Hand-over note after the visit: table-top SCARA robot arm with a linear axis

The customer builds bench assembly cells and sells them through dealers to small workshops. He needs an arm that drives screws, dispenses and picks round parts. The tool never has to turn. He expects 200 arms a year.

What it must do
- Reach 380 mm from the shoulder axis to the tool face.
- Carry 2 kg usually and 5 kg at most, hanging about 200 mm below the middle of the tool face.
- Travel at least 100 mm vertically, press down with 100 N, and not drop the load in a power cut.
- Swing at least 110° each way at the shoulder and 125° at the elbow.
- Reach 500°/s, 300°/s and 700 mm/s. One part every 5 s, two shifts.
- Return to a taught point within 0.05 mm, and know its position after a power cut without a homing run.
- If control is lost at full speed with 5 kg, stop mechanically without tearing its lines. Parts that take the blow may be renewed.

What it must fit
- Bench: four M8 holes on 120 × 142 mm, and two 8 mm dowels 140 mm apart, 37 mm ahead of the front bolts.
- Base within 250 × 180 mm, sockets included. Guard roof 750 mm above the bench.
- At most 16 kg, so that one fitter can lift it.
- Tools: two columns of three M4 screws, 60 mm apart, at 30 mm pitch.
- The customer's cabinet: 220 V servo drives, 700 W in all. Its leads end in round plugs: M28 (power, 16 poles), M16 (encoders, 9) and M24 (signals, 16).
- Sixteen signal wires with a 19 mm plug, and two 6 mm air tubes, must reach the tool. Fitters will tug at the lines with 50 N.

Dry indoor use, IP20. Dealers renew wear parts with hand tools.

The designer's answer:

**What 5 kg does at full speed**

The two swinging joints carry no weight in their direction of motion, so inertia sizes them. The load alone is 5 × 0.38² = 0.72 kg m² about the shoulder. With the arm I estimate 1.35 kg m². If both joints turn the same way at the speeds I end up with (600 and 375°/s), the load pulls outward with 5 × (0.155 × 10.5² + 0.225 × 17²) = 410 N. As it hangs 200 mm low, this force sizes the vertical guide.

**Where the lift stands**

A lift under the shoulder would raise the whole arm with every part. A sliding quill would hang the tool on a slender rod and offer a rotation that nobody needs. I stand a slide on the forearm's tip, where only the load and about 0.5 kg of carriage move.

The forearm must hold the elbow motor, the slide's motor and the slide in a row. That takes 225 mm from the elbow to the tool face, and leaves 155 mm for the link.

**Joints without backlash**

Belts stretch and ordinary planetary gears have play, which is a poor start for 0.05 mm. I choose strain wave reducers with built-in crossed roller bearings: size 25 at 50:1 for the shoulder, size 20 at 80:1 for the elbow. Servos of 400 W and 200 W at 5000 rpm give 600 and 375°/s.

The shoulder reducer allows 98 N m peak. The motor's 3.8 × 50 = 190 N m before losses is more, so the reducer sets the limit. 98 / 1.35 = 73 rad/s² reaches full speed in 0.14 s. Two moves in 5 s at full effort give 98 × √(0.58 / 5) = 33 N m effective, against the motor's 1.27 × 50 = 63. The reducer's rating of 39 counts no pauses, so everyday ramps must be gentler. Holding the elbow straight meanwhile takes about 0.65 × 73 = 47 N m, against 74 peak.

**The slide**

A 12 mm ball screw of 10 mm lead gives 833 mm/s at 5000 rpm. A 100 W servo pushes with 0.32 × 2π × 0.9 / 0.01 = 180 N. Holding 5.5 kg takes 0.09 N m, and the motor's brake gives 0.32.

A motor in line on top would add 112 mm of height and 0.64 kg at the fastest end. In line below, it would hang into the work. I set it beside the slide, 90 mm nearer the elbow, with two 24-tooth pulleys and a toothed belt inside the forearm.

One size 15 rail carries two blocks 42.5 mm apart. The 410 N acts 191 mm below their middle, which puts 410 × 191 / 42.5 + 205 = 2.05 kN on a block. Full elbow torque adds about 225 N sideways, which I estimate brings the block to some 4 kN. Its static rating is 5.6 kN. At the bottom of the stroke the same force tips the slide's foot with about 51 N m. A bracket behind the slide widens the foot and cuts the pull on the worst screw from about 0.8 to 0.35 kN.

A matched pair of angular contact bearings holds the screw below, and a small ball bearing floats at the top. Dowels set both ends in line with the rail.

**Lines across two turning joints**

Lines through the joints would need hollow reducers and offset motors. I lead them over the top in one corrugated conduit, from a straight fitting behind the shoulder to a swivelling one above the elbow.

The worst twist comes with shoulder and elbow at opposite ends: 15° of forearm heading plus twice the conduit's 83° makes 181°. Spread over 1.03 m of free harness that is 176°/m, and the cable is rated for 180. There is little in hand, and only if the twist spreads evenly. That must be tested, or the swing cut toward the brief's 110° and 125°.

The price is paid on the other side. With both joints turned the same way, the forearm would meet the conduit. Beyond 45° of shoulder, the controller takes 0.7° off the elbow's limit for each degree. The tool's lines on the forearm's flank still come too close. At 127° the conduit leaves 75 − 17 = 58 mm beside the forearm's middle, and the orange air tube reaches 64 + 3 = 67 mm. They touch beyond about 115°, so the lines must be clipped close to the cover. The model doesn't have these clips yet.

A runaway forearm could tear the lines there, so before release the base needs a steel post on either side of the conduit, to catch the forearm's tray first. The model doesn't have these posts yet. The posts' room beside the link, and their strength under the blow, are still to be checked.

A milled frame and plate carry the fittings, so a 50 N tug hardly loads the cover. Along the forearm it gives 50 × 225 / (2 × 375 mm³) = 15 MPa at the frame's feet. Sideways it also twists the frame, to under 50 MPa by my estimate.

**When control is lost**

With the shoulder at full speed, the straight arm holds ½ × 1.35 × 10.5² = 74 J. A polyurethane sleeve takes only a few joules. So each shoulder stop is a sleeve on a solid 14 mm steel core, and a peg under the link is made to bend. It touches the sleeve at 128.8° and the core near 132.7°. The conduit's fitting comes at 136.7°, which leaves about 6 mm at the peg.

The 14 mm neck of soft S355 turns fully plastic at 153 N m, or nearly 7 kN at its head. 74 J in 6 mm needs 12 kN. I expect hardening and the speed of the blow to bring 12 to 15 kN, but this must be tested. At 7 kN, 6 mm takes only 42 J, and with both joints at full speed the load alone carries ½ × 5 × 5.45² = 74 J. So the peg needs more travel, from a thicker core that meets it sooner.

**Making 200 a year**

- The base is sand cast in A356 with 5 mm side walls and 1.2° draft. Its core leaves by the rear hatch, which the wiring needs anyway.
- Link, forearm tray, slide plate and carriage are milled from 6061. Second set-ups locate on finished bores, which holds the arm lengths.
- The slide's channel and its front strip are 6063 extrusions.
- The forearm cover is moulded ABS, 2.5 mm thick with 0.6° draft. A mould is a lot of tooling for 200 a year, and I haven't costed it.
- Flat covers, the rear plate and the motor's plate are laser cut.

**Putting it together, and taking it apart**

The shoulder drive is built on its flange and lowered into the base. Link, tray and elbow drive follow from above. The slide is finished on the bench, with its belt tensioned in the open, and drops onto two dowels. The tested harness is then fed through the roof and the base, and the rear plate closes last.

That plate carries the three sockets and two air unions, and its lines let it come 120 mm back. The backup cell for the encoders' turn counters is changed from outside. A new belt means lifting the slide off, but the dowels bring it back to its place.

**Check against the brief**

- Reach: met, 155 + 225 = 380 mm.
- 5 kg: met at the drives. To be tested at the slide's guide, where some 4 kN meet a rating of 5.6 kN and the rail is held by M3 screws, whose pull must be worked out first, and at the joints' crossed rollers, which see tilting moments of about 110 N m at the shoulder and 70 N m at the elbow by my estimate.
- Vertical travel: met, 120 mm. Push: met, 180 N. Load held: met, by the brake.
- Swing: ±127° and ±142°, met for each joint alone. Missed in combination: at 110° of shoulder, the elbow keeps 96° toward the same side, 29° short. This stays open: the customer must be asked whether his cells can spare that, or the conduit must be led wider.
- Speeds: met, 600°/s, 375°/s and 833 mm/s. The 5 s cycle: met by estimate. Two shifts: not shown; the life of reducers, guide, belt and harness must be worked out.
- 0.05 mm: to be tested. Position after a power cut: met, by absolute encoders with the backup cell.
- Loss of control: missed with both joints turned the same way, where only the controller keeps the forearm off the conduit. Elsewhere to be tested, once the peg has more travel: at 15 kN, the worst of the peg's six M4 screws pulls about 5 kN, near its limit. At 12 kN, the blow's 12,000 × 0.087 / 1.35 = 770 rad/s² also loads the elbow's reducer with 0.65 × 770 = 500 N m, well above its 74 N m peak, and a guide block with some 12 kN, against 5.6. Both must be renewed then, or spared by a softer stop. The elbow has a sleeve and core but no yielding peg, and sees some 8 J with the shoulder still. What a suddenly stopped shoulder adds must be worked out, and it needs the same test.
- Base: met, 221 × 160 mm over collar and air unions.
- Height: 592 mm at the conduit's crown with the link straight ahead. The crown rises as the shoulder folds back, so 750 mm is to be tested.
- Mass: budgeted at 12.8 kg; my estimate of the parts comes nearer 14.2. Both are under 16 kg, to be weighed.
- Bench holes, tool holes and cabinet plugs: met as given.
- Signal wires: met at rest. The gland's 20 mm bore passes the 19 mm plug, which hangs beside the slide.
- Air: met at rest. Both tubes end beside the slide, 225 − 208 = 17 mm behind the tool face. The tool moves 120 mm past plug and tubes, and the slack for that isn't in the model yet.
- 220 V and 700 W: met, 400 + 200 + 100 W.
- Tug of 50 N: met at the frame; the bought fittings are to be tested.
- IP20: met. The slide's side slots are 7.5 mm wide, under the 12.5 mm limit. They let dust in, which suits dry indoor use only.
- Dealer service: met for cell, bumpers and peg with hand tools. The belt takes longest.

design.py (build123d, millimetres) builds the pieces and their assembly, and ends with product, the parts list, where each made piece names the folder of its shop programs. Part 1 of 4:

FILE: design.py
"""Three-axis SCARA of 380 mm reach: shoulder, elbow, and an upright ball-screw slide on the forearm's tip."""

import functools
import math
from collections import namedtuple

from build123d import *


# ---------------------------------------------------------------- Standards

PITCH = {3: 0.5, 4: 0.7, 5: 0.8, 20: 1.5, 24: 1, 25: 1.5, 32: 1.5}
CLEARANCE = {3: 3.4, 4: 4.5, 5: 5.5, 8: 9}
COUNTERBORE = {3: (6, 3.5), 4: (8, 4.5), 5: (10, 5.5)}  # diameter, depth
CAP_HEAD = {3: (5.5, 2.5), 4: (7, 3), 5: (8.5, 4), 8: (13, 6)}  # ISO 4762: diameter, key
BUTTON_HEAD = {3: (5.7, 1.65, 2), 4: (7.6, 2.2, 2.5)}  # ISO 7380: diameter, height, key
COUNTERSINK = 6.72  # ISO 10642 M3
STANDOFF_HOLE, SERRATED_T = 4.2, 0.5
WASHER_T = {4: 0.8, 8: 1.6}
CORD, GROOVE_W, GROOVE_DEPTH = 1.5, 2, 1.15  # O-rings in a face
PLAY, DRIVE_PLAY = 0.04, 0.01  # taken off a pilot, and off one that centres a wave generator in its gear
DOWEL_D, DOWEL_L, DOWEL_SET = 4, 10, 6  # ISO 2338 m6, and how deep it is pressed in
DOWEL_DEPTH, DOWEL_SLOT = 5, 1  # in the mating piece: one dowel or a pilot locates it, and a dowel in a slot clocks it
LEAD_IN = 0.5
BROACH_PILOT = 0.2  # the drill before a hexagon is so much over its flats

# A set of like holes: kind, size, mouths (z points out of the metal), depth, and a counterbore's depth if it isn't the usual one.
Holes = namedtuple("Holes", "kind size at depth sink", defaults=[None])
FACING = {"+Z": (0, 0, 0), "-Z": (180, 0, 0), "+X": (0, 90, 0), "-X": (0, -90, 0), "+Y": (-90, 0, 0), "-Y": (90, 0, 0)}


def polar(radius, angle):
    return radius * math.cos(math.radians(angle)), radius * math.sin(math.radians(angle))


def ring(circle, count, start=0, x=0):
    """Points evenly spaced on a circle of that diameter about (x, 0)."""
    return [(x + u, v) for u, v in (polar(circle / 2, start + 360 * k / count) for k in range(count))]


def pairs(*points):
    """Each point, and its mirror image in the middle plane."""
    return [(x, side * y) for x, y in points for side in (-1, 1)]


def on(face, level, points):
    """Places on a face that looks along an axis. Points are (x, y) on Z faces, (z, y) on X faces, (x, z) on Y faces."""
    spot = {"Z": lambda a, b: (a, b, level), "X": lambda a, b: (level, b, a), "Y": lambda a, b: (a, level, b)}[face[1]]
    return [Location(spot(*point), FACING[face]) for point in points]


# ---------------------------------------------------------------- Axes

LINK_LENGTH, REACH = 155, 380
ELBOW_POSE = -46
SHOULDER_RANGE, ELBOW_RANGE = 127, 142
STROKE, STROKE_UP, OVERTRAVEL = 120, 8, 2
ZERO_PIN_D = 5  # one setting pin finds the zero of all three axes; its tip is a diamond, which bears only along the motion

# ---------------------------------------------------------------- Bought drives, all

# Hat-type strain wave units: output ring and its screws, circular spline and its screws, height, flexspline, raceway, ratio, O-ring bores.
Reducer = namedtuple("Reducer", "outer circle spline spline_circle spline_t height cup race screw ratio spline_oring brim_oring")
SHOULDER_GEAR = Reducer(110, 102, 85, 77, 14, 37, 63, 90, 4, 50, 66, 90)
ELBOW_GEAR = Reducer(90, 84, 70, 62, 12, 33.5, 50.5, 73, 3, 80, 53, 73)
OUTPUT_SCREWS, OUTPUT_START, SPLINE_SCREWS, BRIM_T, CUP_WALL = 12, 15, 16, 3, 0.7

# AC servos with the standard 60 and 40 mm flanges: frame, length, flange, pilot, screws, shaft, rotor, and where the two sockets lie behind the face.
Servo = namedtuple("Servo", "frame length flange_t pilot pilot_h circle screw shaft shaft_l rotor stack power_at encoder_at")
SHOULDER_SERVO = Servo(60, 98, 8, 50, 3, 70, 5, 14, 30, 32, 45, 56, 86)
ELBOW_SERVO = SHOULDER_SERVO._replace(length=80, stack=27, power_at=38, encoder_at=68)
SLIDE_SERVO = Servo(40, 112, 5, 30, 2.5, 46, 4, 8, 25, 20, 34, 62, 100)
SOCKET_H, SOCKET_Y, PLUG_SIZE, PLUG_GRIP = 3, 6.5, (12, 11, 20), 0.04
POWER_NOSE, ENCODER_NOSE, NOSE_L, NOSE_KEY = (8, 14), (6, 16), 6, 2.5  # neither goes into the other's socket, nor turned round into its own
KEY_W, KEY_L, KEY_FROM, KEY_SUNK = 5, 14, 14, 3  # DIN 6885 A
HUB_D, HUB_L, HUB_CIRCLE, GENERATOR_PLATE_T = 32, 17, 24, 3
SEAL_D, SEAL_W, SEAL_LIP_D, SEAL_GRIP = 24, 6, 20, 0.25  # DIN 3760
PILOT_DEPTH = SHOULDER_SERVO.pilot_h + 0.5

# ---------------------------------------------------------------- Base: origin on the shoulder axis, on the bench

BASE_H, BASE_REAR = 164, -136
FOOT_FRONT, FOOT_W, FOOT_T, FOOT_CORNER = 64, 160, 7, 5
BODY_LOW, BODY_HIGH = (1, 61), (-6, 67)  # the nose's centre and radius at the foot and at the top
COLLAR_D, COLLAR_H, FOOT_BLEND, DECK_CHAMFER = 138, 22, 6, 1.5
CAST_DRAFT, CAST_STOCK = 1.2, 5  # draft from the middle plane
BASE_WALL, FLOOR_T, DECK_T, REAR_WALL, CORE_BLEND = 5, 6, 10, 7, 5
HATCH_W, HATCH_Z, HATCH_CORNER = 94, (24, 146), 8
BOLT_PAD_W, BOLT_PAD_Z = 21, 6.5
ANCHOR_L = 12
BOLTS, FOOT_DOWELS = pairs((-110, 71), (10, 71)), pairs((47, 70))
BADGE_AT, BADGE_SIZE, BADGE_T, BADGE_PAD = (-91, 134.5), (82, 51), 1, (88, 57)
BADGE_Y = -BODY_HIGH[1]
CONDUIT_X, CONDUIT_THREAD = -109, 32  # M32 x 1.5
BUMPERS, BUMPER_D, BUMPER_H, BUMPER_EDGE = pairs((-72, 50)), 26, 14, 3
# A bumper is a sleeve on a solid stud, whose core stands to its full height; the shoulder's studs bear the 15 kN at which the peg gives way.
CORE_D, CORE_ROOT, CORE_KEY, CORE_KEY_DEPTH, CORE_DRILL_DEPTH, GLUE_GAP = 14, 1, 6, 5, 6.5, 0.1
STUD_COLLAR_D, STUD_COLLAR_T, STUD_PLAY, STUD_LEAD_IN = 25, 3, 0.1, 0.3
STUD_THREAD, STUD_RELIEF_D, STUD_RELIEF_L, STUD_TIP = 20, 17.7, 3, 1.2  # M20 x 1.5
SHOULDER_STUD_L, ELBOW_STUD_L = 30, 20
BOSS_D, BOSS_H = 38, SHOULDER_STUD_L + 1  # cast under the deck, round the studs
EARTH_RIB_X, EARTH_RIB_Y, EARTH_RIB_Z, EARTH_SCREWS = (-98, -90), 31, (22, 66), [(z, 38) for z in (30, 44, 58)]

FLANGE_D, FLANGE_T, FLANGE_CIRCLE, FLANGE_SCREWS, FLANGE_START = 136, 10, 124, 8, -8
FLANGE_PILOT, FLANGE_DROP, FLANGE_FLOOR, HUB_ROOM_D = 100, 17, 14, 40
FLANGE_H = FLANGE_DROP + FLANGE_T
SHOULDER_MOTOR_Z = BASE_H - FLANGE_DROP
SHOULDER_GEAR_Z = SHOULDER_MOTOR_Z + FLANGE_FLOOR
ZERO_PIN_X = 62.5
FLANGE_DOWEL = (-FLANGE_CIRCLE / 2, 0)

# Rear plate and what it carries, as (z, y)
PANEL_W, PANEL_Z, PANEL_T, PANEL_CORNER = 116, (13, 157), 1.5, 4
PANEL_X = BASE_REAR - PANEL_T
PANEL_SCREWS = pairs((20, 52.5), (85, 52.5), (150, 52.5))
AIR_PORTS, AIR_THREAD = [(105, -35), (105, -13)], 14
Socket = namedtuple("Socket", "at thread flats rings")  # three shells, so that no plug fits another's socket; rings: the pins, by circle and count
SOCKETS = {"Power": Socket((44, -10), 28, 32, ((17, 11), (8, 5))), "Encoder": Socket((38, 28), 16, 19, ((7, 8), (0, 1))), "User": Socket((79, -26), 24, 27, ((14, 10), (6, 6)))}
EARTH_STUD, CELL_AT, HOLDER_THREAD = (34, -37), (131, -22), 20
SERVICE_PULL = 120  # the slack in every line lets the plate come so far off the base
# The power and user sockets are wired on the bench, with short pigtails to keyed in-line connectors that come out through the hatch with the plate
Connector = namedtuple("Connector", "at size poles")
CONNECTORS = {"Shoulder": Connector((49, -3), (11, 11), 4), "Arm": Connector((44, -17), (11, 23), 10), "Signal": Connector(SOCKETS["User"].at, (8, 20), 16)}
PIGTAIL_L, HOUSING_L, HOUSING_WALL, INLINE_L, INLINE_NOSE_L = 30, 24, 1, 10, 10
BOARD_AT, BOARD_SIZE, BOARD_T, BOARD_CORNER, BOARD_PITCH, STANDOFF_L = (104, 22), (72, 44), 1.6, 2, (64, 36), 8
BOARD_HOLES = pairs(*((side * BOARD_PITCH[0] / 2, BOARD_PITCH[1] / 2) for side in (-1, 1)))
BOARD_PLUGS = {"J1": (-26, 0), "J2": (3, -9), "J3": (12, -9), "J4": (21, -9), "J5": (22, 13)}
STANDOFFS = [(BOARD_AT[0] + u, BOARD_AT[1] + v) for u, v in BOARD_HOLES]
CELL_D, CELL_L = 14.5, 25  # 1/2 AA
HOLDER_OUT, HOLDER_IN, HOLDER_FLOOR, CELL_CAP_THREAD, CELL_CAP_STUB = 2, 35, 3, 16, 5
CELL_SPRING_D, CELL_SPRING_WIRE, CELL_SPRING_TURNS, CELL_SPRING_SEAT = 7, 0.5, 4, 2  # 10 long when free
CELL_SPRING_L = CELL_SPRING_SEAT + HOLDER_OUT + HOLDER_IN - HOLDER_FLOOR - CELL_CAP_STUB - CELL_L

BASE_HOLES = {
    "bolts": Holes("through", CLEARANCE[8], on("-Z", 0, BOLTS), FOOT_T),
    "dowels": Holes("ream through", 8, on("-Z", 0, FOOT_DOWELS), FOOT_T + 0.5),
    "flange screws": Holes("tap", 4, on("+Z", BASE_H, ring(FLANGE_CIRCLE, FLANGE_SCREWS, FLANGE_START)), 12),
    "flange dowel": Holes("ream", DOWEL_D, on("+Z", BASE_H, [FLANGE_DOWEL]), DOWEL_SET),
    "earth": Holes("tap through", 4, on("-X", EARTH_RIB_X[0], EARTH_SCREWS), EARTH_RIB_X[1] - EARTH_RIB_X[0]),
    "rear plate": Holes("tap through", 4, on("-X", BASE_REAR, PANEL_SCREWS), REAR_WALL + CORE_BLEND),
}
FLANGE_HOLES = {
    "base screws": Holes("counterbore", 4, on("+Z", FLANGE_H, ring(FLANGE_CIRCLE, FLANGE_SCREWS, FLANGE_START)), FLANGE_T),
    "zero pin": Holes("ream", ZERO_PIN_D, on("+Z", FLANGE_H, [(ZERO_PIN_X, 0)]), 5),
    "spline screws": Holes("counterbore", 4, on("-Z", 0, [p for k, p in enumerate(ring(SHOULDER_GEAR.spline_circle, SPLINE_SCREWS)) if k % 4 != 2]), FLANGE_FLOOR),
    "motor screws": Holes("tap", 5, on("-Z", 0, ring(SHOULDER_SERVO.circle, 4, 45)), 9.3),
}
GENERATOR_PLATE_HOLES = {"hub screws": Holes("through", CLEARANCE[3], on("+Z", GENERATOR_PLATE_T, ring(HUB_CIRCLE, 3, 60)), GENERATOR_PLATE_T)}

# ---------------------------------------------------------------- Link: origin on the shoulder axis, on its underside

LINK_Z, LINK_T, LINK_R1, LINK_R2, LINK_BLEND, LINK_CHAMFER = 183, 32, 61, 51, 500, 1
SCRIBE, SCRIBE_W, SCRIBE_DEPTH = (75, 104), 1, 0.2  # the zero line
SHOULDER_SEAT = SHOULDER_GEAR_Z + SHOULDER_GEAR.height - LINK_Z
ELBOW_SEAT = 11
LINK_POCKETS, LINK_POCKET, LINK_POCKET_DEPTH, POCKET_CORNER = pairs((84, 35.5)), (42, 19), 26, 9
GREASE_HOLE, ELBOW_COVER_D, ELBOW_COVER_ORING, ELBOW_COVER_CIRCLE, LID_T, LID_GAP = 38, 64, 42, 55, 1.5, 0.3
# The peg is the shoulder's crash element. Up to 100 degrees a second it stays elastic and the sleeve takes the blow. At full speed with 5 kg, 74 J,
# its soft neck bends at 12 to 15 kN through 5 to 6 mm, and the link stops short of the conduit's fitting; peg and sleeve are then renewed.
PEG_X, PEG_L, PEG_NECK_D, PEG_ROOT, PEG_HEAD_D, PEG_HEAD_L, PEG_EDGE = 87, 36, 14, 3, 24, 8, 1
PEG_FOOT_D, PEG_FOOT_T, PEG_PLAY, PEG_SEAT, PEG_CIRCLE, PEG_SCREWS = 40, 6, 0.2, 20, 32, 6  # the foot bears on the floor of its seat
ELBOW_PIN = (42, 35)  # in the tray; with the elbow at +90 degrees it lies over the link's second pin hole
LINK_HOLES = {
    "shoulder screws": Holes("counterbore", 4, on("+Z", LINK_T, ring(SHOULDER_GEAR.circle, OUTPUT_SCREWS, OUTPUT_START)), LINK_T - SHOULDER_SEAT),
    "zero pins": Holes("ream through", ZERO_PIN_D, on("-Z", 0, [(ZERO_PIN_X, 0), (LINK_LENGTH - ELBOW_PIN[1], ELBOW_PIN[0])]), LINK_T),
    "elbow screws": Holes("counterbore", 3, on("-Z", 0, ring(ELBOW_GEAR.circle, OUTPUT_SCREWS, OUTPUT_START, LINK_LENGTH)), ELBOW_SEAT),
    "elbow cover": Holes("tap", 3, on("-Z", LID_T, ring(ELBOW_COVER_CIRCLE, 4, 45, LINK_LENGTH)), 5.5),
}
PEG_SEAT_HOLES = {"peg screws": Holes("tap", 4, on("-Z", PEG_SEAT, ring(PEG_CIRCLE, PEG_SCREWS, 30, PEG_X)), 7.5)}
PEG_HOLES = {"screws": Holes("through", CLEARANCE[4], on("-Z", 0, ring(PEG_CIRCLE, PEG_SCREWS, 30)), PEG_FOOT_T)}

# ---------------------------------------------------------------- Forearm: origin on the elbow axis, on the tray's underside

TRAY_Z, TRAY_T, TRAY_R, TRAY_W, TRAY_TIP, TRAY_CORNER, TRAY_BLEND, TRAY_CHAMFER = 217, 36, 51, 84, 224, 5, 9, 1
SPLINE_SEAT = LINK_Z + ELBOW_SEAT + ELBOW_GEAR.height - TRAY_Z
ADAPTER_Z, ADAPTER_D, ADAPTER_T, ADAPTER_PILOT, ADAPTER_SPIGOT, ADAPTER_CIRCLE, ADAPTER_ROOM = 20, 86, 9, 50, 8, 78, 88
ADAPTER_ORING, ADAPTER_GROOVE_Z = ADAPTER_PILOT - 2 * CORD, ADAPTER_T + 3
BELT_ROOM, BELT_ROOM_W, BELT_ROOM_CORNER, TRAY_FLOOR = (54, 220), 52, 12, 7
CABLE_WAY_W, CABLE_WAY_DEPTH = 36, 6  # through the wall between the adapter's room and the belt's
BELT_HATCH_X, BELT_HATCH, BELT_COVER = 174, (72, 30), (86, 52)
BELT_COVER_SCREWS = pairs((BELT_HATCH_X - 30, 20.5), (BELT_HATCH_X + 30, 20.5))
ELBOW_BUMPER_X, BRIDGE_L, BRIDGE_T = 115, BOSS_D, ELBOW_STUD_L + 1  # the floor is left thick round the stud of the elbow's bumper
BELT_WELLS = [(BELT_ROOM[0], ELBOW_BUMPER_X - BRIDGE_L / 2), (ELBOW_BUMPER_X + BRIDGE_L / 2, BELT_ROOM[1])]
MARK_D, MARK_DEPTH, MARK_H = 2, 0.4, 5  # the notch in the tray's rim that meets the link's zero line

SCREW_X, SCREW_D, SCREW_LEAD, BALL_D, BALL_CIRCLE = 204, 12, 10, 2.5, 12.4  # the ball screw
BELT_PITCH, BELT_TEETH, PULLEY_TEETH, BELT_W, BELT_T = 3, 84, 24, 9, 2  # 252-3M
PULLEY_D = BELT_PITCH * PULLEY_TEETH / math.pi - 0.76
BELT_Z, PULLEY_FACE, PULLEY_FLANGE, PULLEY_HUB, PULLEY_L = 29, 10, 27, 17, 18
SET_SCREW_Z, SET_SCREW_L, SHAFT_FLAT = PULLEY_L - 3, 4, 0.5
SLIDE_MOTOR_X = SCREW_X - BELT_PITCH * (BELT_TEETH - PULLEY_TEETH) / 2
MOTOR_PLATE, MOTOR_PLATE_T, MOTOR_SLOTS = (45, 72), 4, pairs((-11, 29), (11, 29))
TAKE_IN, TAKE_UP = 7, 2  # the motor's travel toward the screw, to pass the belt over a flange, and away from it, to tension it

COVER_H, COVER_FRONT, COVER_CORNER, COVER_EDGE = 191, 186, 5.5, 3
COVER_WALL = 2.5
COVER_DRAFT = 0.6
GATE_X, RELIEF_Y, RELIEF_D, RELIEF_DEPTH = 73, 45, 16, 0.6  # a scallop in the tray clears the vestige of the cover's gate
TAB_END, TAB_T, TAB_SCREWS, SKIRT_DRAFT, NOTCH_GAP = 198, 3, pairs((193, 37.5)), 3, 0.5
GLAND_X, GLAND_THREAD = 51, 25  # M25 x 1.5
ROOF_HOLES, ROOF_WAIST, TAB_HOLE = (54, 46), 28, 3.8
ROOF_Z = TRAY_T + COVER_H
HEAD_Z, HEAD_PORTS = ROOF_Z - 4, [(0, CONDUIT_THREAD), (GLAND_X, GLAND_THREAD)]  # the fittings stand on a plate under the roof

STAY_X, STAY_T, STAY_W, STAY_LEG, STAY_BAR, HEAD_T, HEAD_TAIL_W = 76, 15, 72, 10, 17, 8, 52
STAY_H = HEAD_Z - HEAD_T - TRAY_T
STAY_FOOT_SCREWS, STAY_TOP_SCREWS, FOREARM_EARTH = pairs((STAY_X, 31)), pairs((STAY_X, 25)), (59, -33)
REAR_SCREW_Z = STAY_H + HEAD_T / 2
REAR_WALL_R = round(TRAY_R - (STAY_H - 1) * math.tan(math.radians(COVER_DRAFT)), 2)  # the cover's outside, at the rear screw
HEAD_R = REAR_WALL_R - COVER_WALL - 0.1

# ---------------------------------------------------------------- Slide: origin on the screw's axis, on top of the slide plate

PLATE_T, PLATE_STEP = 9, COVER_FRONT + 0.5 - SCREW_X
PLATE_TAIL, PLATE_TAIL_W, PLATE_BLEND, FORK_ROOT, FORK_W = -108, 72, 3.2, -64, 44  # a forked tail carries the motor
PLATE_FRONT_SCREWS = pairs((-1, 36.5))
PLATE_REAR_SCREWS, PLATE_DOWELS = pairs((-50, 31.5)), pairs((11, 35))
MOTOR_PLATE_SCREWS = [(SLIDE_MOTOR_X - SCREW_X + x + (TAKE_IN - TAKE_UP) / 2, y) for x, y in MOTOR_SLOTS]
SLIDE_Z = TRAY_T + PLATE_T

BODY_L, BODY_W, BODY_BACK, BODY_FRONT, BODY_CORNER, BODY_BEVEL, BODY_MOUTH = 258, 62, -37, 4.5, 3, (6.5, 2), (5, 3)
SLOT_X, SLOT_W = -15.5, 3.2
SLOT_LIP, SLOT_NUT, BODY_WALL, BODY_BLEND, EDGE_R = 1.5, (5.8, 2.6), 7, 4, 0.5
RAIL_W, RAIL_H, RAIL_L, RAIL_Z, RAIL_PITCH, RAIL_END, RAIL_SINK = 15, 10, 230, 14, 40, 15, 4.5  # MGN15
RAIL_SEAT_DEPTH, RAIL_SEAT_SPARE, RAIL_CHAMFER = 0.5, 2, 0.5
RAIL_SHOULDER_H, RAIL_SHOULDER_W = 2.5, 3  # the MGN15's height of shoulder, on a rib of the extrusion
RAIL_X = BODY_BACK + BODY_WALL - RAIL_SEAT_DEPTH
RAIL_SCREWS = [(RAIL_Z + RAIL_END + RAIL_PITCH * k, 0) for k in range(6)]
GUIDE_H, GUIDE_W, GUIDE_L, GUIDE_PITCH, GUIDES = 16, 32, 42, (20, 25), (7.5, 50)  # two MGN15C blocks and their heights on the carriage
GUIDE_SCREWS, GUIDE_GRIP = pairs(*((side * GUIDE_PITCH[0] / 2, GUIDE_PITCH[1] / 2) for side in (-1, 1))), 4.5
CAP_SCREWS = pairs((-32, 26))
BODY_SCREWS = CAP_SCREWS + pairs((-6, 27.5))
BODY_DOWELS, BODY_DOWEL_D = pairs((BODY_BACK + BODY_WALL / 2, 17)), 3  # at both ends: they set the screw's bearings in line with the rail

STRIP_FRONT, STRIP_BACK, STRIP_W, STRIP_FLAT, STRIP_BEVEL = 18.5, 12, 47, 36, 3
STRIP_T, STRIP_LEG, STRIP_GAP = 2.5, 2, 0.4
LUG_FRONT, LUG_W, LUG_BACK = STRIP_FRONT - STRIP_T, 34, -13
CAP_T, CAP_LIP, CAP_NOTCH, CAP_CHAMFER = 8, 4, 1, 0.5
CAP_BOSS, CAP_BORE_DEPTH, LUG_CORNER = 6, 10, 3.2
STRIP_L = BODY_L + CAP_T - CAP_LIP
STRIP_TOP_SCREWS, STRIP_FOOT_SCREWS = pairs((STRIP_L - 6.5, 10)), pairs((6.5, 10))
LABELS, LABEL_T = {"rating": (26, 49), "warning": (57.5, 13)}, 0.2  # height of the middle, and length

CARRIAGE_Z, CARRIAGE_L, CARRIAGE_W, WING_W, WING_BACK, PAD_X = 150, 76, 69, 8.5, 5.5, REACH - LINK_LENGTH - SCREW_X
TOOL_PITCH, TOOL_Y, FLANK_X, CORE_DROP = 30, 30, 10.5, 7
CARRIAGE_BACK, CORE_W, WEB_FRONT, CROWN_FRONT, GUIDE_SHOULDER, WING_ROOT = RAIL_X + GUIDE_H, 42, 11, 15, 2.5, 4
NUT_D, NUT_L, NUT_FLANGE_D, NUT_FLATS, NUT_FLANGE_T, NUT_ROOM, SCREW_ROOM = 24, 30, 40, 30, 8, 31, 14  # 1210 nut
NUT_SCREWS = [polar(16, angle) for angle in (60, 120, 240, 300)]  # DIN 69051
NUT_BORE = NUT_D + 0.4  # the nut finds its place on the screw before it is tightened
# At the top of the stroke, the far flank gives way to the grease gun and to the setting pin
NIPPLE_Z, NIPPLE_THREAD, NIPPLE_STUB, NIPPLE_H, GREASE_NOTCH = CARRIAGE_L + NUT_FLANGE_T / 2, 5, 5, 3, 8
SLIDE_PIN_X, SLIDE_PIN_Z, CARRIAGE_TOP = -7, 28, CARRIAGE_Z + STROKE_UP

THRUST_BEARING, TOP_BEARING = (8, 22, 7), (6, 15, 5)  # 708 AC and 696: bore, outside, width
BLOCK_W, BLOCK_BEVEL, BLOCK_PILOT, BLOCK_SPIGOT, BLOCK_THROAT = 42, 4, 26, 3, 18.5
BLOCK_BACK = CARRIAGE_BACK + 0.5  # the lower guide block passes behind it as the buffer gives
BLOCK_SCREWS = pairs((-8.5, 15.5), (8.5, 15.5))
THRUST_Z = 1
THRUST_TOP = THRUST_Z + 2 * THRUST_BEARING[2]
# The retainer is a ring with an M24 x 1 thread: at 10 N m it clamps the outer rings all round with 2 kN, whatever the pair's width
RETAINER_THREAD, RETAINER_T, RETAINER_NOSE_D, RETAINER_NOSE_L, RETAINER_KEY, RETAINER_PROUD = 24, 6, 21.8, 1.5, 17, 0.5
BLOCK_H = THRUST_TOP + RETAINER_T - RETAINER_PROUD
BLOCK_TAP_Z, BLOCK_CORE_Z, BLOCK_LEAD_IN = THRUST_TOP, THRUST_TOP - 1.5 * PITCH[RETAINER_THREAD], 0.3
SPACER_D, SPACER_BORE, SPACER_L, LOCK_NUT_T, SCREW_THREAD_Z, SCREW_END_Z, PULLEY_SEAT_D = 12, 8.1, 5, 4, (-10, -1), -28, 6
TOP_BEARING_Z, CLIP_GROOVE, CLIP_T = BODY_L - 5, 5, 0.7
BUFFER_D, BUFFER_BORE, BUFFER_T = 24, 14, 8
BRACKET_H, BRACKET_T, BRACKET_W, BRACKET_BLEND, BRACKET_TOE = 80, 10, 44, 8.5, -60
BRACKET_SCREWS, BRACKET_FOOT_SCREWS = pairs((30, 15), (70, 15)), pairs((-46, 15))


def forward(points, by=SCREW_X):
    return [(x + by, y) for x, y in points]


TRAY_HOLES = {
    "spline screws": Holes("counterbore", 3, on("+Z", ADAPTER_Z, ring(ELBOW_GEAR.spline_circle, SPLINE_SCREWS)), ADAPTER_Z - SPLINE_SEAT),
    "adapter": Holes("tap", 4, on("+Z", ADAPTER_Z, ring(ADAPTER_CIRCLE, 4)), 8.2),
    "frame screws": Holes("counterbore", 5, on("-Z", 0, STAY_FOOT_SCREWS), TRAY_T),
    "earth and slide plate": Holes("tap", 4, on("+Z", TRAY_T, [FOREARM_EARTH] + forward(PLATE_REAR_SCREWS + PLATE_FRONT_SCREWS)), 11.5),
    "dowels": Holes("ream", DOWEL_D, on("+Z", TRAY_T, forward(PLATE_DOWELS)), DOWEL_SET),
    "zero pin": Holes("ream", ZERO_PIN_D, on("-Z", 0, [ELBOW_PIN]), 8),
    "belt cover": Holes("tap through", 3, on("-Z", LID_T, BELT_COVER_SCREWS), TRAY_FLOOR - LID_T),
}
ADAPTER_HOLES = {
    "tray screws": Holes("through", CLEARANCE[4], on("-Z", 0, ring(ADAPTER_CIRCLE, 4)), ADAPTER_T),
    "motor screws": Holes("tap through", 5, on("-Z", 0, ring(ELBOW_SERVO.circle, 4, 45)), ADAPTER_T),
}
STAY_HOLES = {"screws": Holes("tap", 5, on("-Z", 0, STAY_FOOT_SCREWS) + on("+Z", STAY_H, STAY_TOP_SCREWS), 11.5)}
HEAD_HOLES = {
    "frame screws": Holes("counterbore", 5, on("+Z", 0, STAY_TOP_SCREWS), HEAD_T, HEAD_T / 2),
    "cover": Holes("tap", 4, on("-X", -HEAD_R, [(-HEAD_T / 2, 0)]), 9.5),
}
COVER_HOLES = {"rear screw": Holes("through", CLEARANCE[4], on("-X", -REAR_WALL_R, [(REAR_SCREW_Z, 0)]), COVER_WALL + 0.5)}
MOTOR_PLATE_HOLES = {"motor screws": Holes("tap through", 4, on("+Z", MOTOR_PLATE_T, ring(SLIDE_SERVO.circle, 4, 45)), MOTOR_PLATE_T)}
PLATE_HOLES = {
    "front screws": Holes("counterbore", 4, on("+Z", 0, PLATE_FRONT_SCREWS), PLATE_T),
    "rear screws": Holes("through", CLEARANCE[4], on("+Z", 0, PLATE_REAR_SCREWS), PLATE_T),
    "bearing block": Holes("tap through", 4, on("+Z", 0, BLOCK_SCREWS), PLATE_T),
    "motor plate": Holes("tap through", 4, on("+Z", 0, MOTOR_PLATE_SCREWS), PLATE_T),
    "body dowel": Holes("ream", BODY_DOWEL_D, on("+Z", 0, BODY_DOWELS[:1]), DOWEL_DEPTH),
    "cover tabs": Holes("tap through", 3, on("+Z", 0, forward(TAB_SCREWS, -SCREW_X)), PLATE_T),
    "body screws": Holes("counterbore", 4, on("-Z", -PLATE_T, BODY_SCREWS), PLATE_T),
    "bracket screws": Holes("counterbore", 4, on("-Z", -PLATE_T, BRACKET_FOOT_SCREWS), PLATE_T),
    "dowels": Holes("ream", DOWEL_D, on("-Z", -PLATE_T, PLATE_DOWELS[:1]), DOWEL_DEPTH),
}
BODY_HOLES = {
    "rail": Holes("tap through", 3, on("+X", RAIL_X, RAIL_SCREWS), RAIL_X - BODY_BACK),
    "bracket": Holes("tap through", 5, on("+X", BODY_BACK + BODY_WALL, BRACKET_SCREWS), BODY_WALL),
    "plate": Holes("tap", 4, on("-Z", 0, BODY_SCREWS), 9),
    "cap": Holes("tap", 3, on("+Z", BODY_L, CAP_SCREWS), 7),
    "dowels": Holes("ream to the floor", BODY_DOWEL_D, on("-Z", 0, BODY_DOWELS) + on("+Z", BODY_L, BODY_DOWELS), DOWEL_SET + 1),
    "zero pin": Holes("ream through", ZERO_PIN_D, on("+Y", BODY_W / 2, [(SLIDE_PIN_X, CARRIAGE_TOP + SLIDE_PIN_Z)]), BODY_WALL),
}
STRIP_HOLES = {"screws": Holes("countersink", 3, on("+X", STRIP_FRONT, STRIP_TOP_SCREWS + STRIP_FOOT_SCREWS), STRIP_T)}
CAP_HOLES = {
    "body screws": Holes("counterbore", 3, on("+Z", CAP_T, CAP_SCREWS), CAP_T),
    "dowel": Holes("ream", BODY_DOWEL_D, on("-Z", 0, BODY_DOWELS[:1]), DOWEL_DEPTH),
    "strip": Holes("tap", 3, on("+X", LUG_FRONT, forward(STRIP_TOP_SCREWS, -BODY_L)), 6.5),
}
BLOCK_HOLES = {
    "plate screws": Holes("through", CLEARANCE[4], on("+Z", BLOCK_H, BLOCK_SCREWS), BLOCK_H),
    "strip": Holes("tap", 3, on("+X", LUG_FRONT, STRIP_FOOT_SCREWS), 6.5),
}
BRACKET_HOLES = {
    "body screws": Holes("through", CLEARANCE[5], on("+X", BODY_BACK, BRACKET_SCREWS), BRACKET_T),
    "plate": Holes("tap", 4, on("-Z", 0, BRACKET_FOOT_SCREWS), 9),
}
FLANK_POINTS = [(FLANK_X, (CARRIAGE_L + side * TOOL_PITCH) / 2) for side in (-1, 1)]
CARRIAGE_HOLES = {
    "tool": Holes("tap", 4, on("+X", PAD_X, pairs(*((CARRIAGE_L / 2 + k * TOOL_PITCH, TOOL_Y) for k in (-1, 0, 1)))), 9),
    "guide screws": Holes("counterbore", 3, on("+X", CROWN_FRONT, [point for z in GUIDES for point in forward(GUIDE_SCREWS, z)]),
                          CROWN_FRONT - CARRIAGE_BACK, CROWN_FRONT - CARRIAGE_BACK - GUIDE_GRIP),
    "zero pin": Holes("ream to the floor", ZERO_PIN_D, on("+Y", CORE_W / 2, [(SLIDE_PIN_X, SLIDE_PIN_Z)]), 5),
    "nut": Holes("tap", 4, on("+Z", CARRIAGE_L, NUT_SCREWS), 9.5),
    "flanks": Holes("tap", 3, on("-Y", -CARRIAGE_W / 2, FLANK_POINTS) + on("+Y", CARRIAGE_W / 2, FLANK_POINTS), 5.5),
}

# ---------------------------------------------------------------- Conduit and fittings

CONDUIT_D, FITTING_BORE, FITTING_STUB = 34.5, 26, 11
CONDUIT_ROOT, RIB_PITCH, RIB_W = 31, 5, 3
STRAIGHT_D, STRAIGHT_H, STRAIGHT_SOCKET = 46, 38, 20
SWIVEL_D, SWIVEL_H, ELBOW_D, ELBOW_RISE, ELBOW_TILT, UNION_D, UNION_SPAN = 43, 15, 36, 38, 45, 46, (5, 35)
SWIVEL_FLATS, KNEE_R = 41, 56
GLAND_FLATS, GLAND_H, GLAND_BODY_H = 30, 32, 8.5
GLAND_BORE = 20  # passes the user plug; a slit insert closes it
GLAND_LANES, GLAND_LANE_D, GLAND_INSERT = [(-3.5, -3), (4, -3), (0, 3.5)], (7, 6, 6), (10, 22)  # the user cable and the two air tubes
# The harness in the conduit: the user cable in the middle, and round it two encoder cables, two air tubes, two motor cables and earth
LANES, LANE_D = [(0, 0), *ring(17, 7, 360 / 7)], (7, 5, 6, 6, 5, 6, 6, 3)
# Its free length ends in two slit rubber grips. Ties strap one to a post in the base and one to a leg of the conduit frame
GRIP_D, GRIP_L, GRIP_SQUEEZE, TIE_W, TIE_T, TIE_PITCH = 26, 16, 1, 4.8, 1.2, 8
BASE_GRIP, FOREARM_GRIP = (-68, 24, 36), (STAY_X, STAY_LEG + (GRIP_D - STAY_W) / 2, 88)
USER_PLUG_AT, USER_PLUG_L = (177, 58, 133), 43
# The arch in the link's middle plane: body, x, z, and its slope from the horizontal
ARCH = [("base", CONDUIT_X, 194, 90), ("base", -131, 295, 107), ("base", -157, 425, 90), ("base", -112, 538, 42),
        ("base", -25, 574, 2), ("link", 25, 569, -14), ("link", 78, 545, -31)]

# Where the lines lie that stand still, from the rear plate on
BASE_WAYS = {
    "shoulder motor cable": [(-2, -7, 23), (0, -14, 18), (-10, -37, 11), (-31, -45, 21), (-36, -44, 26)],
    "elbow motor cable": [(-27, -15, 45), (-15, -5, 45), (-8, 20, 34), (-21, 30, 16), (-35, 27, 10), (-56, 18, 19)],
    "slide motor and brake cable": [(-20, -9, 38), (-9, -13, 35), (2, -31, 25), (-9, -49, 15), (-24, -52, 11), (-53, -30, 11), (-64, 0, 12), (-66, 5, 15)],
    "encoder trunk": [(-116, 27.5, 40), (-109.5, 26.5, 45.5), (-106, 25, 54), (-106.5, 24, 62), (-110.5, 23, 70), (-120.5, 22, 77)],
    "shoulder encoder cable": [(-28, 47, 76), (-7, 52, 54), (-14, 26, 15)],
    "elbow encoder cable": [(-18, 54, 50), (-17, 53, 41), (-25, 47, 19), (-50, 36, 14)],
    "slide encoder cable": [(-87, 41, 104), (-104, 19, 68), (-110, 16, 64), (-128, 7, 30), (-101, 16, 10)],
    "backup cell lead": [(-99, 14, 132)],
    "earth lead": [(-72, 7, 54), (-71, -14, 86), (-101, -16, 81)],
    "rear plate earth lead": [(-77, -56, 78), (-66, -52, 49)],
    "forearm earth lead": [(-51, -7, 17), (-47, 9, 16)],
    "user cable": [(-35, -31, 74), (-24, -35, 62), (-22, -32, 35), (-43, -10, 13), (-47, -5, 11), (-61, 13, 14), (-65, 19, 20)],
    "orange air tube": [(-53, -53, 77), (-54, -45, 38), (-69, -8, 10), (-73, 18, 16)],
    "blue air tube": [(-68, -37, 85), (-71, -42, 55), (-94, -3, 13), (-83, 20, 11), (-75, 29, 19)],
}
FOREARM_WAYS = {
    "elbow motor cable": [(79, -21.5, 58), (79, -20.5, 51.5), (77.5, -19, 45), (73.5, -16.5, 38.5), (65.5, -13, 33.5), (57, -10, 33), (47.5, -7.5, 37.5), (42.5, -6.5, 43.5)],
    "slide motor and brake cable": [(81, -8, 51), (83, 16, 46), (87, 25, 50)],
    "elbow encoder cable": [(64, -9, 43), (58, -5, 37), (45, 5, 36), (36, 11, 46), (34, 12, 52)],
    "slide encoder cable": [(86, -1, 55), (90, 16, 53), (94, 28, 63), (99, 33, 83)],
    "forearm earth lead": [(65, -16, 60), (49, -10, 54), (42, -12, 53), (35, -24, 48)],
    "user cable": [(71, -5, 51), (54, 15, 44), (48, 21, 47), (35, 27, 122), (37, 15, 154), (39, 9, 167)],
    "orange air tube": [(70, 7, 49), (52, 26, 52), (43, 33, 76), (44, 32, 89)],
    "blue air tube": [(66, -2, 56), (51, 9, 49), (39, 19, 57), (35, 23, 67), (34, 24, 85), (40, 18, 129), (47, 11, 169)],
}

# ================================================================ Features

UP = (Align.CENTER, Align.CENTER, Align.MIN)
DOWN = (Align.CENTER, Align.CENTER, Align.MAX)


def disc(d, z0, z1, x=0, y=0, mode=Mode.ADD):
    with Locations((x, y, z0)):
        Cylinder(d / 2, z1 - z0, align=UP, mode=mode)


def bore(d, z0, z1, x=0, y=0):
    disc(d, z0, z1, x, y, Mode.SUBTRACT)


def block(xs, ys, zs, mode=Mode.ADD):
    with Locations((sum(xs) / 2, sum(ys) / 2, sum(zs) / 2)):
        Box(abs(xs[1] - xs[0]), abs(ys[1] - ys[0]), abs(zs[1] - zs[0]), mode=mode)


def across(width):
    return -width / 2, width / 2


def hexagon(flats, z0, z1, mode=Mode.ADD):
    with BuildSketch(Plane.XY.offset(z0)) as sketch:
        RegularPolygon(flats / 2, 6, major_radius=False)
    extrude(sketch.sketch, z1 - z0, mode=mode)


def turned(profile, mode=Mode.ADD):
    """Revolves a closed profile of (diameter, z) about Z."""
    with BuildSketch(Plane.XZ) as sketch:
        Polygon(*((d / 2, z) for d, z in profile), align=None)
    revolve(sketch.sketch, Axis.Z, mode=mode)


def round_edge(builder, d, z):
    """Picks it by its diameter and height."""
    return [edge for edge in builder.edges().filter_by(GeomType.CIRCLE) if abs(edge.radius - d / 2) + abs(edge.arc_center.Z - z) < 1e-6]


def seat(mouth, d, depth, lead=LEAD_IN):
    """A bore with a lead-in."""
    with Locations(mouth):
        Cylinder(d / 2, depth, align=DOWN, mode=Mode.SUBTRACT)
        Cone(d / 2, d / 2 + lead, lead, align=DOWN, mode=Mode.SUBTRACT)


def stud_seat(mouth, depth):
    """A bumper stud's collar is sunk flush, over a thread that runs through."""
    seat(mouth, STUD_COLLAR_D, STUD_COLLAR_T, STUD_LEAD_IN)
    with Locations(mouth):
        Cylinder(STUD_THREAD / 2, depth, align=DOWN, mode=Mode.SUBTRACT)


def oring_groove(mouth, oring_bore):
    with BuildSketch(mouth) as sketch:
        Circle((oring_bore + CORD + GROOVE_W) / 2)
        Circle((oring_bore + CORD - GROOVE_W) / 2, mode=Mode.SUBTRACT)
    extrude(sketch.sketch, -GROOVE_DEPTH, mode=Mode.SUBTRACT)


def dowel_slot(mouth, d, rotation=90):
    with BuildSketch(mouth) as sketch:
        SlotCenterToCenter(DOWEL_SLOT, d, rotation=rotation)
    extrude(sketch.sketch, -DOWEL_DEPTH, mode=Mode.SUBTRACT)


def sink_depth(holes):
    return holes.sink or COUNTERBORE[holes.size][1]


def pilot_drill(holes):
    """Diameter and full depth of the first drill."""
    if holes.kind.startswith("tap"):
        return round(holes.size - PITCH[holes.size], 2), holes.depth + 2 * PITCH[holes.size] * (holes.kind == "tap")
    if holes.kind.startswith("ream"):
        return holes.size - 0.2, holes.depth + (holes.kind == "ream")
    return holes.size if holes.kind == "through" else CLEARANCE[holes.size], holes.depth


def drill(table):
    for holes in table.values():
        d, depth = pilot_drill(holes)
        with Locations(*holes.at):
            Cylinder(d / 2, depth, align=DOWN, mode=Mode.SUBTRACT)
            if holes.kind.startswith(("tap", "ream")):
                Cylinder(holes.size / 2, holes.depth, align=DOWN, mode=Mode.SUBTRACT)
            if holes.kind.startswith("ream"):
                Cone(holes.size / 2, holes.size / 2 + 0.3, 0.3, align=DOWN, mode=Mode.SUBTRACT)
            if holes.kind == "counterbore":
                Cylinder(COUNTERBORE[holes.size][0] / 2, sink_depth(holes), align=DOWN, mode=Mode.SUBTRACT)
            if holes.kind == "countersink":
                Cone(d / 2, COUNTERSINK / 2, (COUNTERSINK - d) / 2, align=DOWN, mode=Mode.SUBTRACT)


def rounded(size, corner, at=(0, 0)):
    with BuildSketch() as sketch:
        with Locations(at):
            RectangleRounded(*size, corner)
    return sketch.sketch


def outline(half, radii=()):
    """A polygon that is symmetric about X, from its +y corners; radii: {index of the corner: radius}."""
    with BuildSketch() as sketch:
        Polygon(*half, *((x, -y) for x, y in reversed(half)), align=None)
        for index, radius in dict(radii).items():
            x, y = half[index]
            fillet([v for v in sketch.vertices() if abs(v.X - x) + abs(abs(v.Y) - y) < 1e-6], radius)
    return sketch.sketch


def prism(sketch, z0, z1, taper=0, mode=Mode.ADD):
    extrude(sketch.moved(Location((0, 0, z0))), z1 - z0, dir=(0, 0, 1), taper=taper, mode=mode)


def slope(angle):
    return math.tan(math.radians(angle))


# ================================================================ Base and shoulder


def base_section(z, inset=0, rear=BASE_REAR):
    """The body's D-shaped section, which widens toward the top."""
    share = (z - FOOT_T) / (BASE_H - FOOT_T)
    x, r = (low + share * (high - low) for low, high in zip(BODY_LOW, BODY_HIGH))
    r -= inset
    with BuildSketch(Plane.XY.offset(z)) as sketch:
        with BuildLine():
            ThreePointArc((x, -r), (x + r, 0), (x, r))
            Polyline((x, r), (rear, r), (rear, -r), (x, -r))
        make_face()
    return sketch.sketch


def drafted_slab(half_width, z0, z1, fall0=0, fall1=0, xs=(-200, 100)):
    """A slab whose lower and upper faces lie at z0 and z1 at its sides, and swell by the cast draft toward the middle plane."""
    swell = half_width * slope(CAST_DRAFT)
    with BuildPart() as slab:
        with BuildSketch(Plane.YZ.offset(xs[0])):
            Polygon((-half_width, z0), (0, z0 - swell * fall0), (half_width, z0), (half_width, z1), (0, z1 + swell * fall1), (-half_width, z1), align=None)
        extrude(amount=xs[1] - xs[0])
    return slab.part


def foot_outline():
    return outline([(FOOT_FRONT, FOOT_W / 2), (BASE_REAR, FOOT_W / 2)], {0: FOOT_CORNER})


def deck_outline(grow=0):
    with BuildSketch() as sketch:
        Circle(COLLAR_D / 2 + grow)
        with Locations((BODY_HIGH[0], 0)):
            Rectangle(BODY_HIGH[0] - BASE_REAR + grow, 2 * (BODY_HIGH[1] + grow), align=(Align.MAX, Align.CENTER))
    return sketch.sketch


@functools.cache
def base_skin():
    """The casting's outside, still oversize on top, below, behind and round the foot."""
    with BuildPart() as collar:
        disc(COLLAR_D, BASE_H - 2 * COLLAR_H, BASE_H + CAST_STOCK)
        add(drafted_slab(COLLAR_D / 2 + 1, BASE_H - COLLAR_H, BASE_H + 2 * CAST_STOCK, fall0=1), mode=Mode.INTERSECT)
    with BuildPart() as skin:
        add(drafted_slab(FOOT_W / 2 + CAST_STOCK, -CAST_STOCK, FOOT_T, fall1=1))
        loft([base_section(z, rear=BASE_REAR - 20) for z in (FOOT_T - 1, BASE_H + CAST_STOCK)], ruled=True)
        fillet([e for e in skin.edges() if FOOT_T < e.center().Z < FOOT_T + 2 and abs(e.center().Y) < BODY_HIGH[1]
                and BASE_REAR - 21 < e.center().X < FOOT_FRONT + 1 and e.bounding_box().size.Y + abs(e.center().Y) > 1], FOOT_BLEND)
        add(collar.part)
        with BuildSketch(Plane.XZ.offset(-BADGE_Y - 4)):
            with Locations(BADGE_AT):
                RectangleRounded(BADGE_PAD[0] + 0.4, BADGE_PAD[1] + 0.4, 3)
        extrude(amount=4, taper=3)
        for x, y in BOLTS:
            with BuildSketch(Plane.XY.offset(BOLT_PAD_Z)):
                with Locations((x, y + math.copysign(BOLT_PAD_W / 2 + 1.5, y))):
                    SlotCenterToCenter(BOLT_PAD_W, BOLT_PAD_W, rotation=90)
            extrude(amount=FOOT_BLEND + 2, mode=Mode.SUBTRACT)
    return skin.part


@functools.cache
def base_room(past=0):
    """The sand core: the room for motor and wiring, and the rear hatch."""
    with BuildPart() as room:
        loft([base_section(z, BASE_WALL, BASE_REAR + REAR_WALL) for z in (FLOOR_T, BASE_H - DECK_T)], ruled=True)
        fillet([e for e in room.edges() if e.bounding_box().size.Z < 1 or e.center().X < BASE_REAR + REAR_WALL + 1], CORE_BLEND)
        with BuildSketch(Plane.YZ.offset(BASE_REAR - past)):
            with Locations((0, sum(HATCH_Z) / 2)):
                RectangleRounded(HATCH_W, HATCH_Z[1] - HATCH_Z[0], HATCH_CORNER)
        extrude(amount=REAR_WALL + CORE_BLEND + past)
        with BuildSketch(Plane.XY.offset(BASE_H)):
            with Locations(*((x, y + math.copysign(BOSS_D / 2, y)) for x, y in BUMPERS)):
                SlotCenterToCenter(BOSS_D, BOSS_D, rotation=90)
        extrude(amount=-BOSS_H, mode=Mode.SUBTRACT)
        fillet(room.edges(Select.NEW), CORE_BLEND / 2)
        block(EARTH_RIB_X, (EARTH_RIB_Y, BODY_HIGH[1]), EARTH_RIB_Z, Mode.SUBTRACT)
        fillet(room.edges(Select.NEW), CORE_BLEND / 2)
        x, y, z = BASE_GRIP  # the post for the harness has the section of the conduit frame's leg, and takes the same ties
        prism(rounded((STAY_T, STAY_LEG), CORE_BLEND / 2, (x, y + (GRIP_D + STAY_LEG) / 2)), 0, z + GRIP_L + 2, mode=Mode.SUBTRACT)
        fillet(room.edges(Select.NEW), CORE_BLEND / 2)
    return room.part


def make_base():
    with BuildPart() as base:
        add(base_skin())
        with BuildPart(mode=Mode.INTERSECT) as milled:
            prism(deck_outline(1), BASE_H - 2 * COLLAR_H, BASE_H)
            chamfer(milled.edges().group_by(Axis.Z)[-1], DECK_CHAMFER + 1)
            block((BASE_REAR - 2, BASE_REAR), across(FOOT_W), (0, BASE_H), Mode.SUBTRACT)
            prism(foot_outline(), 0, BASE_H - 2 * COLLAR_H)
        add(base_room(), mode=Mode.SUBTRACT)
        seat(Location((0, 0, BASE_H)), FLANGE_PILOT, DECK_T + 1)
        bore(CONDUIT_THREAD, BASE_H - DECK_T - 1, BASE_H, CONDUIT_X)
        for mouth in on("+Z", BASE_H, BUMPERS):
            stud_seat(mouth, BOSS_H)
        drill(BASE_HOLES)
    return base.part


def make_nameplate():
    with BuildPart() as plate:
        prism(rounded(BADGE_SIZE, 2), 0, BADGE_T)
    return plate.part


def panel_point(point):
    """The rear plate's own x and y for a place (z, y) on the base; its z points into the base."""
    return point[1], point[0] - sum(PANEL_Z) / 2


PANEL_HOLES = [(panel_point(p), d) for points, d in (
    (PANEL_SCREWS, CLEARANCE[4]), (AIR_PORTS, AIR_THREAD + 0.4), *(([socket.at], socket.thread + 0.4) for socket in SOCKETS.values()),
    ([CELL_AT], HOLDER_THREAD + 0.4), (STANDOFFS, STANDOFF_HOLE), ([EARTH_STUD], 4)) for p in points]

def make_rear_plate():
    with BuildPart() as plate:
        prism(rounded((PANEL_W, PANEL_Z[1] - PANEL_Z[0]), PANEL_CORNER), 0, PANEL_T)
        for point, d in PANEL_HOLES:
            bore(d, 0, PANEL_T, *point)
    return plate.part


def make_junction_board():
    with BuildPart() as board:
        prism(rounded(BOARD_SIZE, BOARD_CORNER), 0, BOARD_T)
        for point in BOARD_HOLES:
            bore(3.2, 0, BOARD_T, *point)
    return board.part


def shaft_way(height):
    """The motor's pilot, the seal's seat and the lip behind it, as (diameter, z) from the motor's face."""
    pilot, seal_end = SHOULDER_SERVO.pilot, PILOT_DEPTH + SEAL_W
    return [(pilot + 2 * LEAD_IN, 0), (pilot, LEAD_IN), (pilot, PILOT_DEPTH), (SEAL_D + 2 * LEAD_IN, PILOT_DEPTH), (SEAL_D, PILOT_DEPTH + LEAD_IN),
            (SEAL_D, seal_end), (SEAL_LIP_D, seal_end), (SEAL_LIP_D, height)]


FLANGE_LIP = PILOT_DEPTH + SEAL_W + 1.5
FLANGE_MOTOR_SIDE = [(FLANGE_PILOT - PLAY - 2, 0), (FLANGE_PILOT - PLAY, 1), (FLANGE_PILOT - PLAY, FLANGE_DROP), (FLANGE_D - 1, FLANGE_DROP), (FLANGE_D, FLANGE_DROP + 0.5)]
FLANGE_GEAR_SIDE = [(SHOULDER_GEAR.spline + 2 * LEAD_IN, FLANGE_H), (SHOULDER_GEAR.spline, FLANGE_H - LEAD_IN), (SHOULDER_GEAR.spline, FLANGE_FLOOR),
                    (HUB_ROOM_D, FLANGE_FLOOR), (HUB_ROOM_D, FLANGE_LIP)]


def make_shoulder_flange():
    with BuildPart() as flange:
        turned([*FLANGE_MOTOR_SIDE, (FLANGE_D, FLANGE_H - 0.5), (FLANGE_D - 1, FLANGE_H), *FLANGE_GEAR_SIDE, *reversed(shaft_way(FLANGE_LIP))])
        oring_groove(Location((0, 0, FLANGE_FLOOR)), SHOULDER_GEAR.spline_oring)
        dowel_slot(*on("-Z", FLANGE_DROP, [FLANGE_DOWEL]), DOWEL_D, rotation=0)
        drill(FLANGE_HOLES)
    return flange.part


def make_generator_plate():
    with BuildPart() as plate:
        disc(HUB_D, 0, GENERATOR_PLATE_T)
        bore(CLEARANCE[4], 0, GENERATOR_PLATE_T)
        drill(GENERATOR_PLATE_HOLES)
    return plate.part


def make_bumper():
    with BuildPart() as bumper:
        disc(BUMPER_D, 0, BUMPER_H)
        fillet(bumper.edges().sort_by(Axis.Z)[-1], BUMPER_EDGE)
        seat(*on("-Z", 0, [(0, 0)]), CORE_D + GLUE_GAP, BUMPER_H, CORE_ROOT)
    return bumper.part


def make_bumper_stud(length):
    with BuildPart() as stud:
        disc(STUD_THREAD, -length, -STUD_COLLAR_T - STUD_RELIEF_L)
        chamfer(stud.edges().sort_by(Axis.Z)[0], STUD_TIP)
        disc(STUD_RELIEF_D, -STUD_COLLAR_T - STUD_RELIEF_L, -STUD_COLLAR_T)
        disc(STUD_COLLAR_D - STUD_PLAY, -STUD_COLLAR_T, 0)
        disc(CORE_D, 0, BUMPER_H)
        fillet(round_edge(stud, CORE_D, 0), CORE_ROOT)
        chamfer(stud.edges().sort_by(Axis.Z)[-1], LEAD_IN)
        bore(CORE_KEY + BROACH_PILOT, BUMPER_H - CORE_DRILL_DEPTH, BUMPER_H)
        hexagon(CORE_KEY, BUMPER_H - CORE_KEY_DEPTH, BUMPER_H, Mode.SUBTRACT)
    return stud.part


PEG_CONE = PEG_L - PEG_HEAD_L - (PEG_HEAD_D - PEG_NECK_D) / 2


def make_stop_peg():
    with BuildPart() as peg:
        disc(PEG_FOOT_D - PEG_PLAY, 0, PEG_FOOT_T)
        chamfer(peg.edges().sort_by(Axis.Z)[0], LEAD_IN)
        disc(PEG_NECK_D, PEG_FOOT_T, PEG_CONE)
        fillet(round_edge(peg, PEG_NECK_D, PEG_FOOT_T), PEG_ROOT)
        turned([(0, PEG_CONE), (PEG_NECK_D, PEG_CONE), (PEG_HEAD_D, PEG_L - PEG_HEAD_L), (PEG_HEAD_D, PEG_L), (0, PEG_L)])
        chamfer(peg.edges().sort_by(Axis.Z)[-1], PEG_EDGE)
        drill(PEG_HOLES)
    return peg.part


# ================================================================ Link and elbow


def link_outline():
    blend_x = math.sqrt((LINK_R1 + LINK_BLEND) ** 2 - (LINK_R2 + LINK_BLEND) ** 2)
    x, y = (v * LINK_R1 / (LINK_R1 + LINK_BLEND) for v in (blend_x, LINK_R2 + LINK_BLEND))
    with BuildSketch() as sketch:
        with BuildLine():
            ThreePointArc((x, y), (-LINK_R1, 0), (x, -y))
            ThreePointArc((LINK_LENGTH, LINK_R2), (LINK_LENGTH + LINK_R2, 0), (LINK_LENGTH, -LINK_R2))
            for side in (-1, 1):
                Line((LINK_LENGTH, side * LINK_R2), (blend_x, side * LINK_R2))
                TangentArc((blend_x, side * LINK_R2), (x, side * y), tangent=(-1, 0))
        make_face()
    return sketch.sketch


def make_link():
    with BuildPart() as link:
        prism(link_outline(), 0, LINK_T)
        chamfer(link.edges().group_by(Axis.Z)[-1], LINK_CHAMFER)
        seat(*on("-Z", 0, [(0, 0)]), SHOULDER_GEAR.outer, SHOULDER_SEAT)
        oring_groove(*on("-Z", SHOULDER_SEAT, [(0, 0)]), SHOULDER_GEAR.brim_oring)
        seat(*on("+Z", LINK_T, [(LINK_LENGTH, 0)]), ELBOW_GEAR.outer, LINK_T - ELBOW_SEAT)
        oring_groove(*on("+Z", ELBOW_SEAT, [(LINK_LENGTH, 0)]), ELBOW_GEAR.brim_oring)
        bore(GREASE_HOLE, 0, ELBOW_SEAT, LINK_LENGTH)
        bore(ELBOW_COVER_D + 2 * LID_GAP, 0, LID_T, LINK_LENGTH)
        oring_groove(*on("-Z", LID_T, [(LINK_LENGTH, 0)]), ELBOW_COVER_ORING)
        seat(*on("-Z", 0, [(PEG_X, 0)]), PEG_FOOT_D, PEG_SEAT)
        for point in LINK_POCKETS:
            prism(rounded(LINK_POCKET, POCKET_CORNER, point), 0, LINK_POCKET_DEPTH, mode=Mode.SUBTRACT)
        with BuildSketch(Plane.XY.offset(LINK_T)):
            with Locations((sum(SCRIBE) / 2, 0)):
                SlotCenterToCenter(SCRIBE[1] - SCRIBE[0], SCRIBE_W)
        extrude(amount=-SCRIBE_DEPTH, mode=Mode.SUBTRACT)
        drill(LINK_HOLES | PEG_SEAT_HOLES)
    return link.part


def make_elbow_cover():
    with BuildPart() as cover:
        disc(ELBOW_COVER_D, 0, LID_T)
        for point in ring(ELBOW_COVER_CIRCLE, 4, 45):
            bore(CLEARANCE[3], 0, LID_T, *point)
    return cover.part


ADAPTER_H, ADAPTER_GROOVE_D = ADAPTER_T + ADAPTER_SPIGOT, ADAPTER_PILOT - 2 * GROOVE_DEPTH
ADAPTER_HUB_ROOM = [(HUB_ROOM_D, ADAPTER_H), (HUB_ROOM_D, FLANGE_LIP)]
ADAPTER_OUTSIDE = [(ADAPTER_PILOT - DRIVE_PLAY - 1, ADAPTER_H), (ADAPTER_PILOT - DRIVE_PLAY, ADAPTER_H - LEAD_IN), (ADAPTER_PILOT - DRIVE_PLAY, ADAPTER_T),
                   (ADAPTER_D - 1, ADAPTER_T), (ADAPTER_D, ADAPTER_T - 0.5), (ADAPTER_D, 0)]


def make_elbow_adapter():
    with BuildPart() as adapter:
        turned([*shaft_way(FLANGE_LIP), *reversed(ADAPTER_HUB_ROOM), *ADAPTER_OUTSIDE])
        turned([(d, ADAPTER_GROOVE_Z + z) for d, z in ((ADAPTER_GROOVE_D, 0), (ADAPTER_PILOT, 0), (ADAPTER_PILOT, GROOVE_W), (ADAPTER_GROOVE_D, GROOVE_W))], Mode.SUBTRACT)
        drill(ADAPTER_HOLES)
    return adapter.part


# ================================================================ Forearm


def forearm_outline(tip=TRAY_TIP, corner=TRAY_CORNER, inset=0):
    """Round about the elbow, then straight to the tip."""
    with BuildSketch() as sketch:
        Circle(TRAY_R - inset)
        Rectangle(tip - inset, TRAY_W - 2 * inset, align=(Align.MIN, Align.CENTER))
        fillet([v for v in sketch.vertices() if 0 < v.X < TRAY_R], TRAY_BLEND + inset)
        fillet(sketch.vertices().group_by(Axis.X)[-1], corner)
    return sketch.sketch


def belt_room(xs=BELT_ROOM):
    return rounded((xs[1] - xs[0], BELT_ROOM_W), BELT_ROOM_CORNER, (sum(xs) / 2, 0))


def belt_hatch():
    return rounded(BELT_HATCH, POCKET_CORNER, (BELT_HATCH_X, 0))


def belt_cover_recess():
    return rounded([v + 2 * LID_GAP for v in BELT_COVER], POCKET_CORNER + LID_GAP, (BELT_HATCH_X, 0))
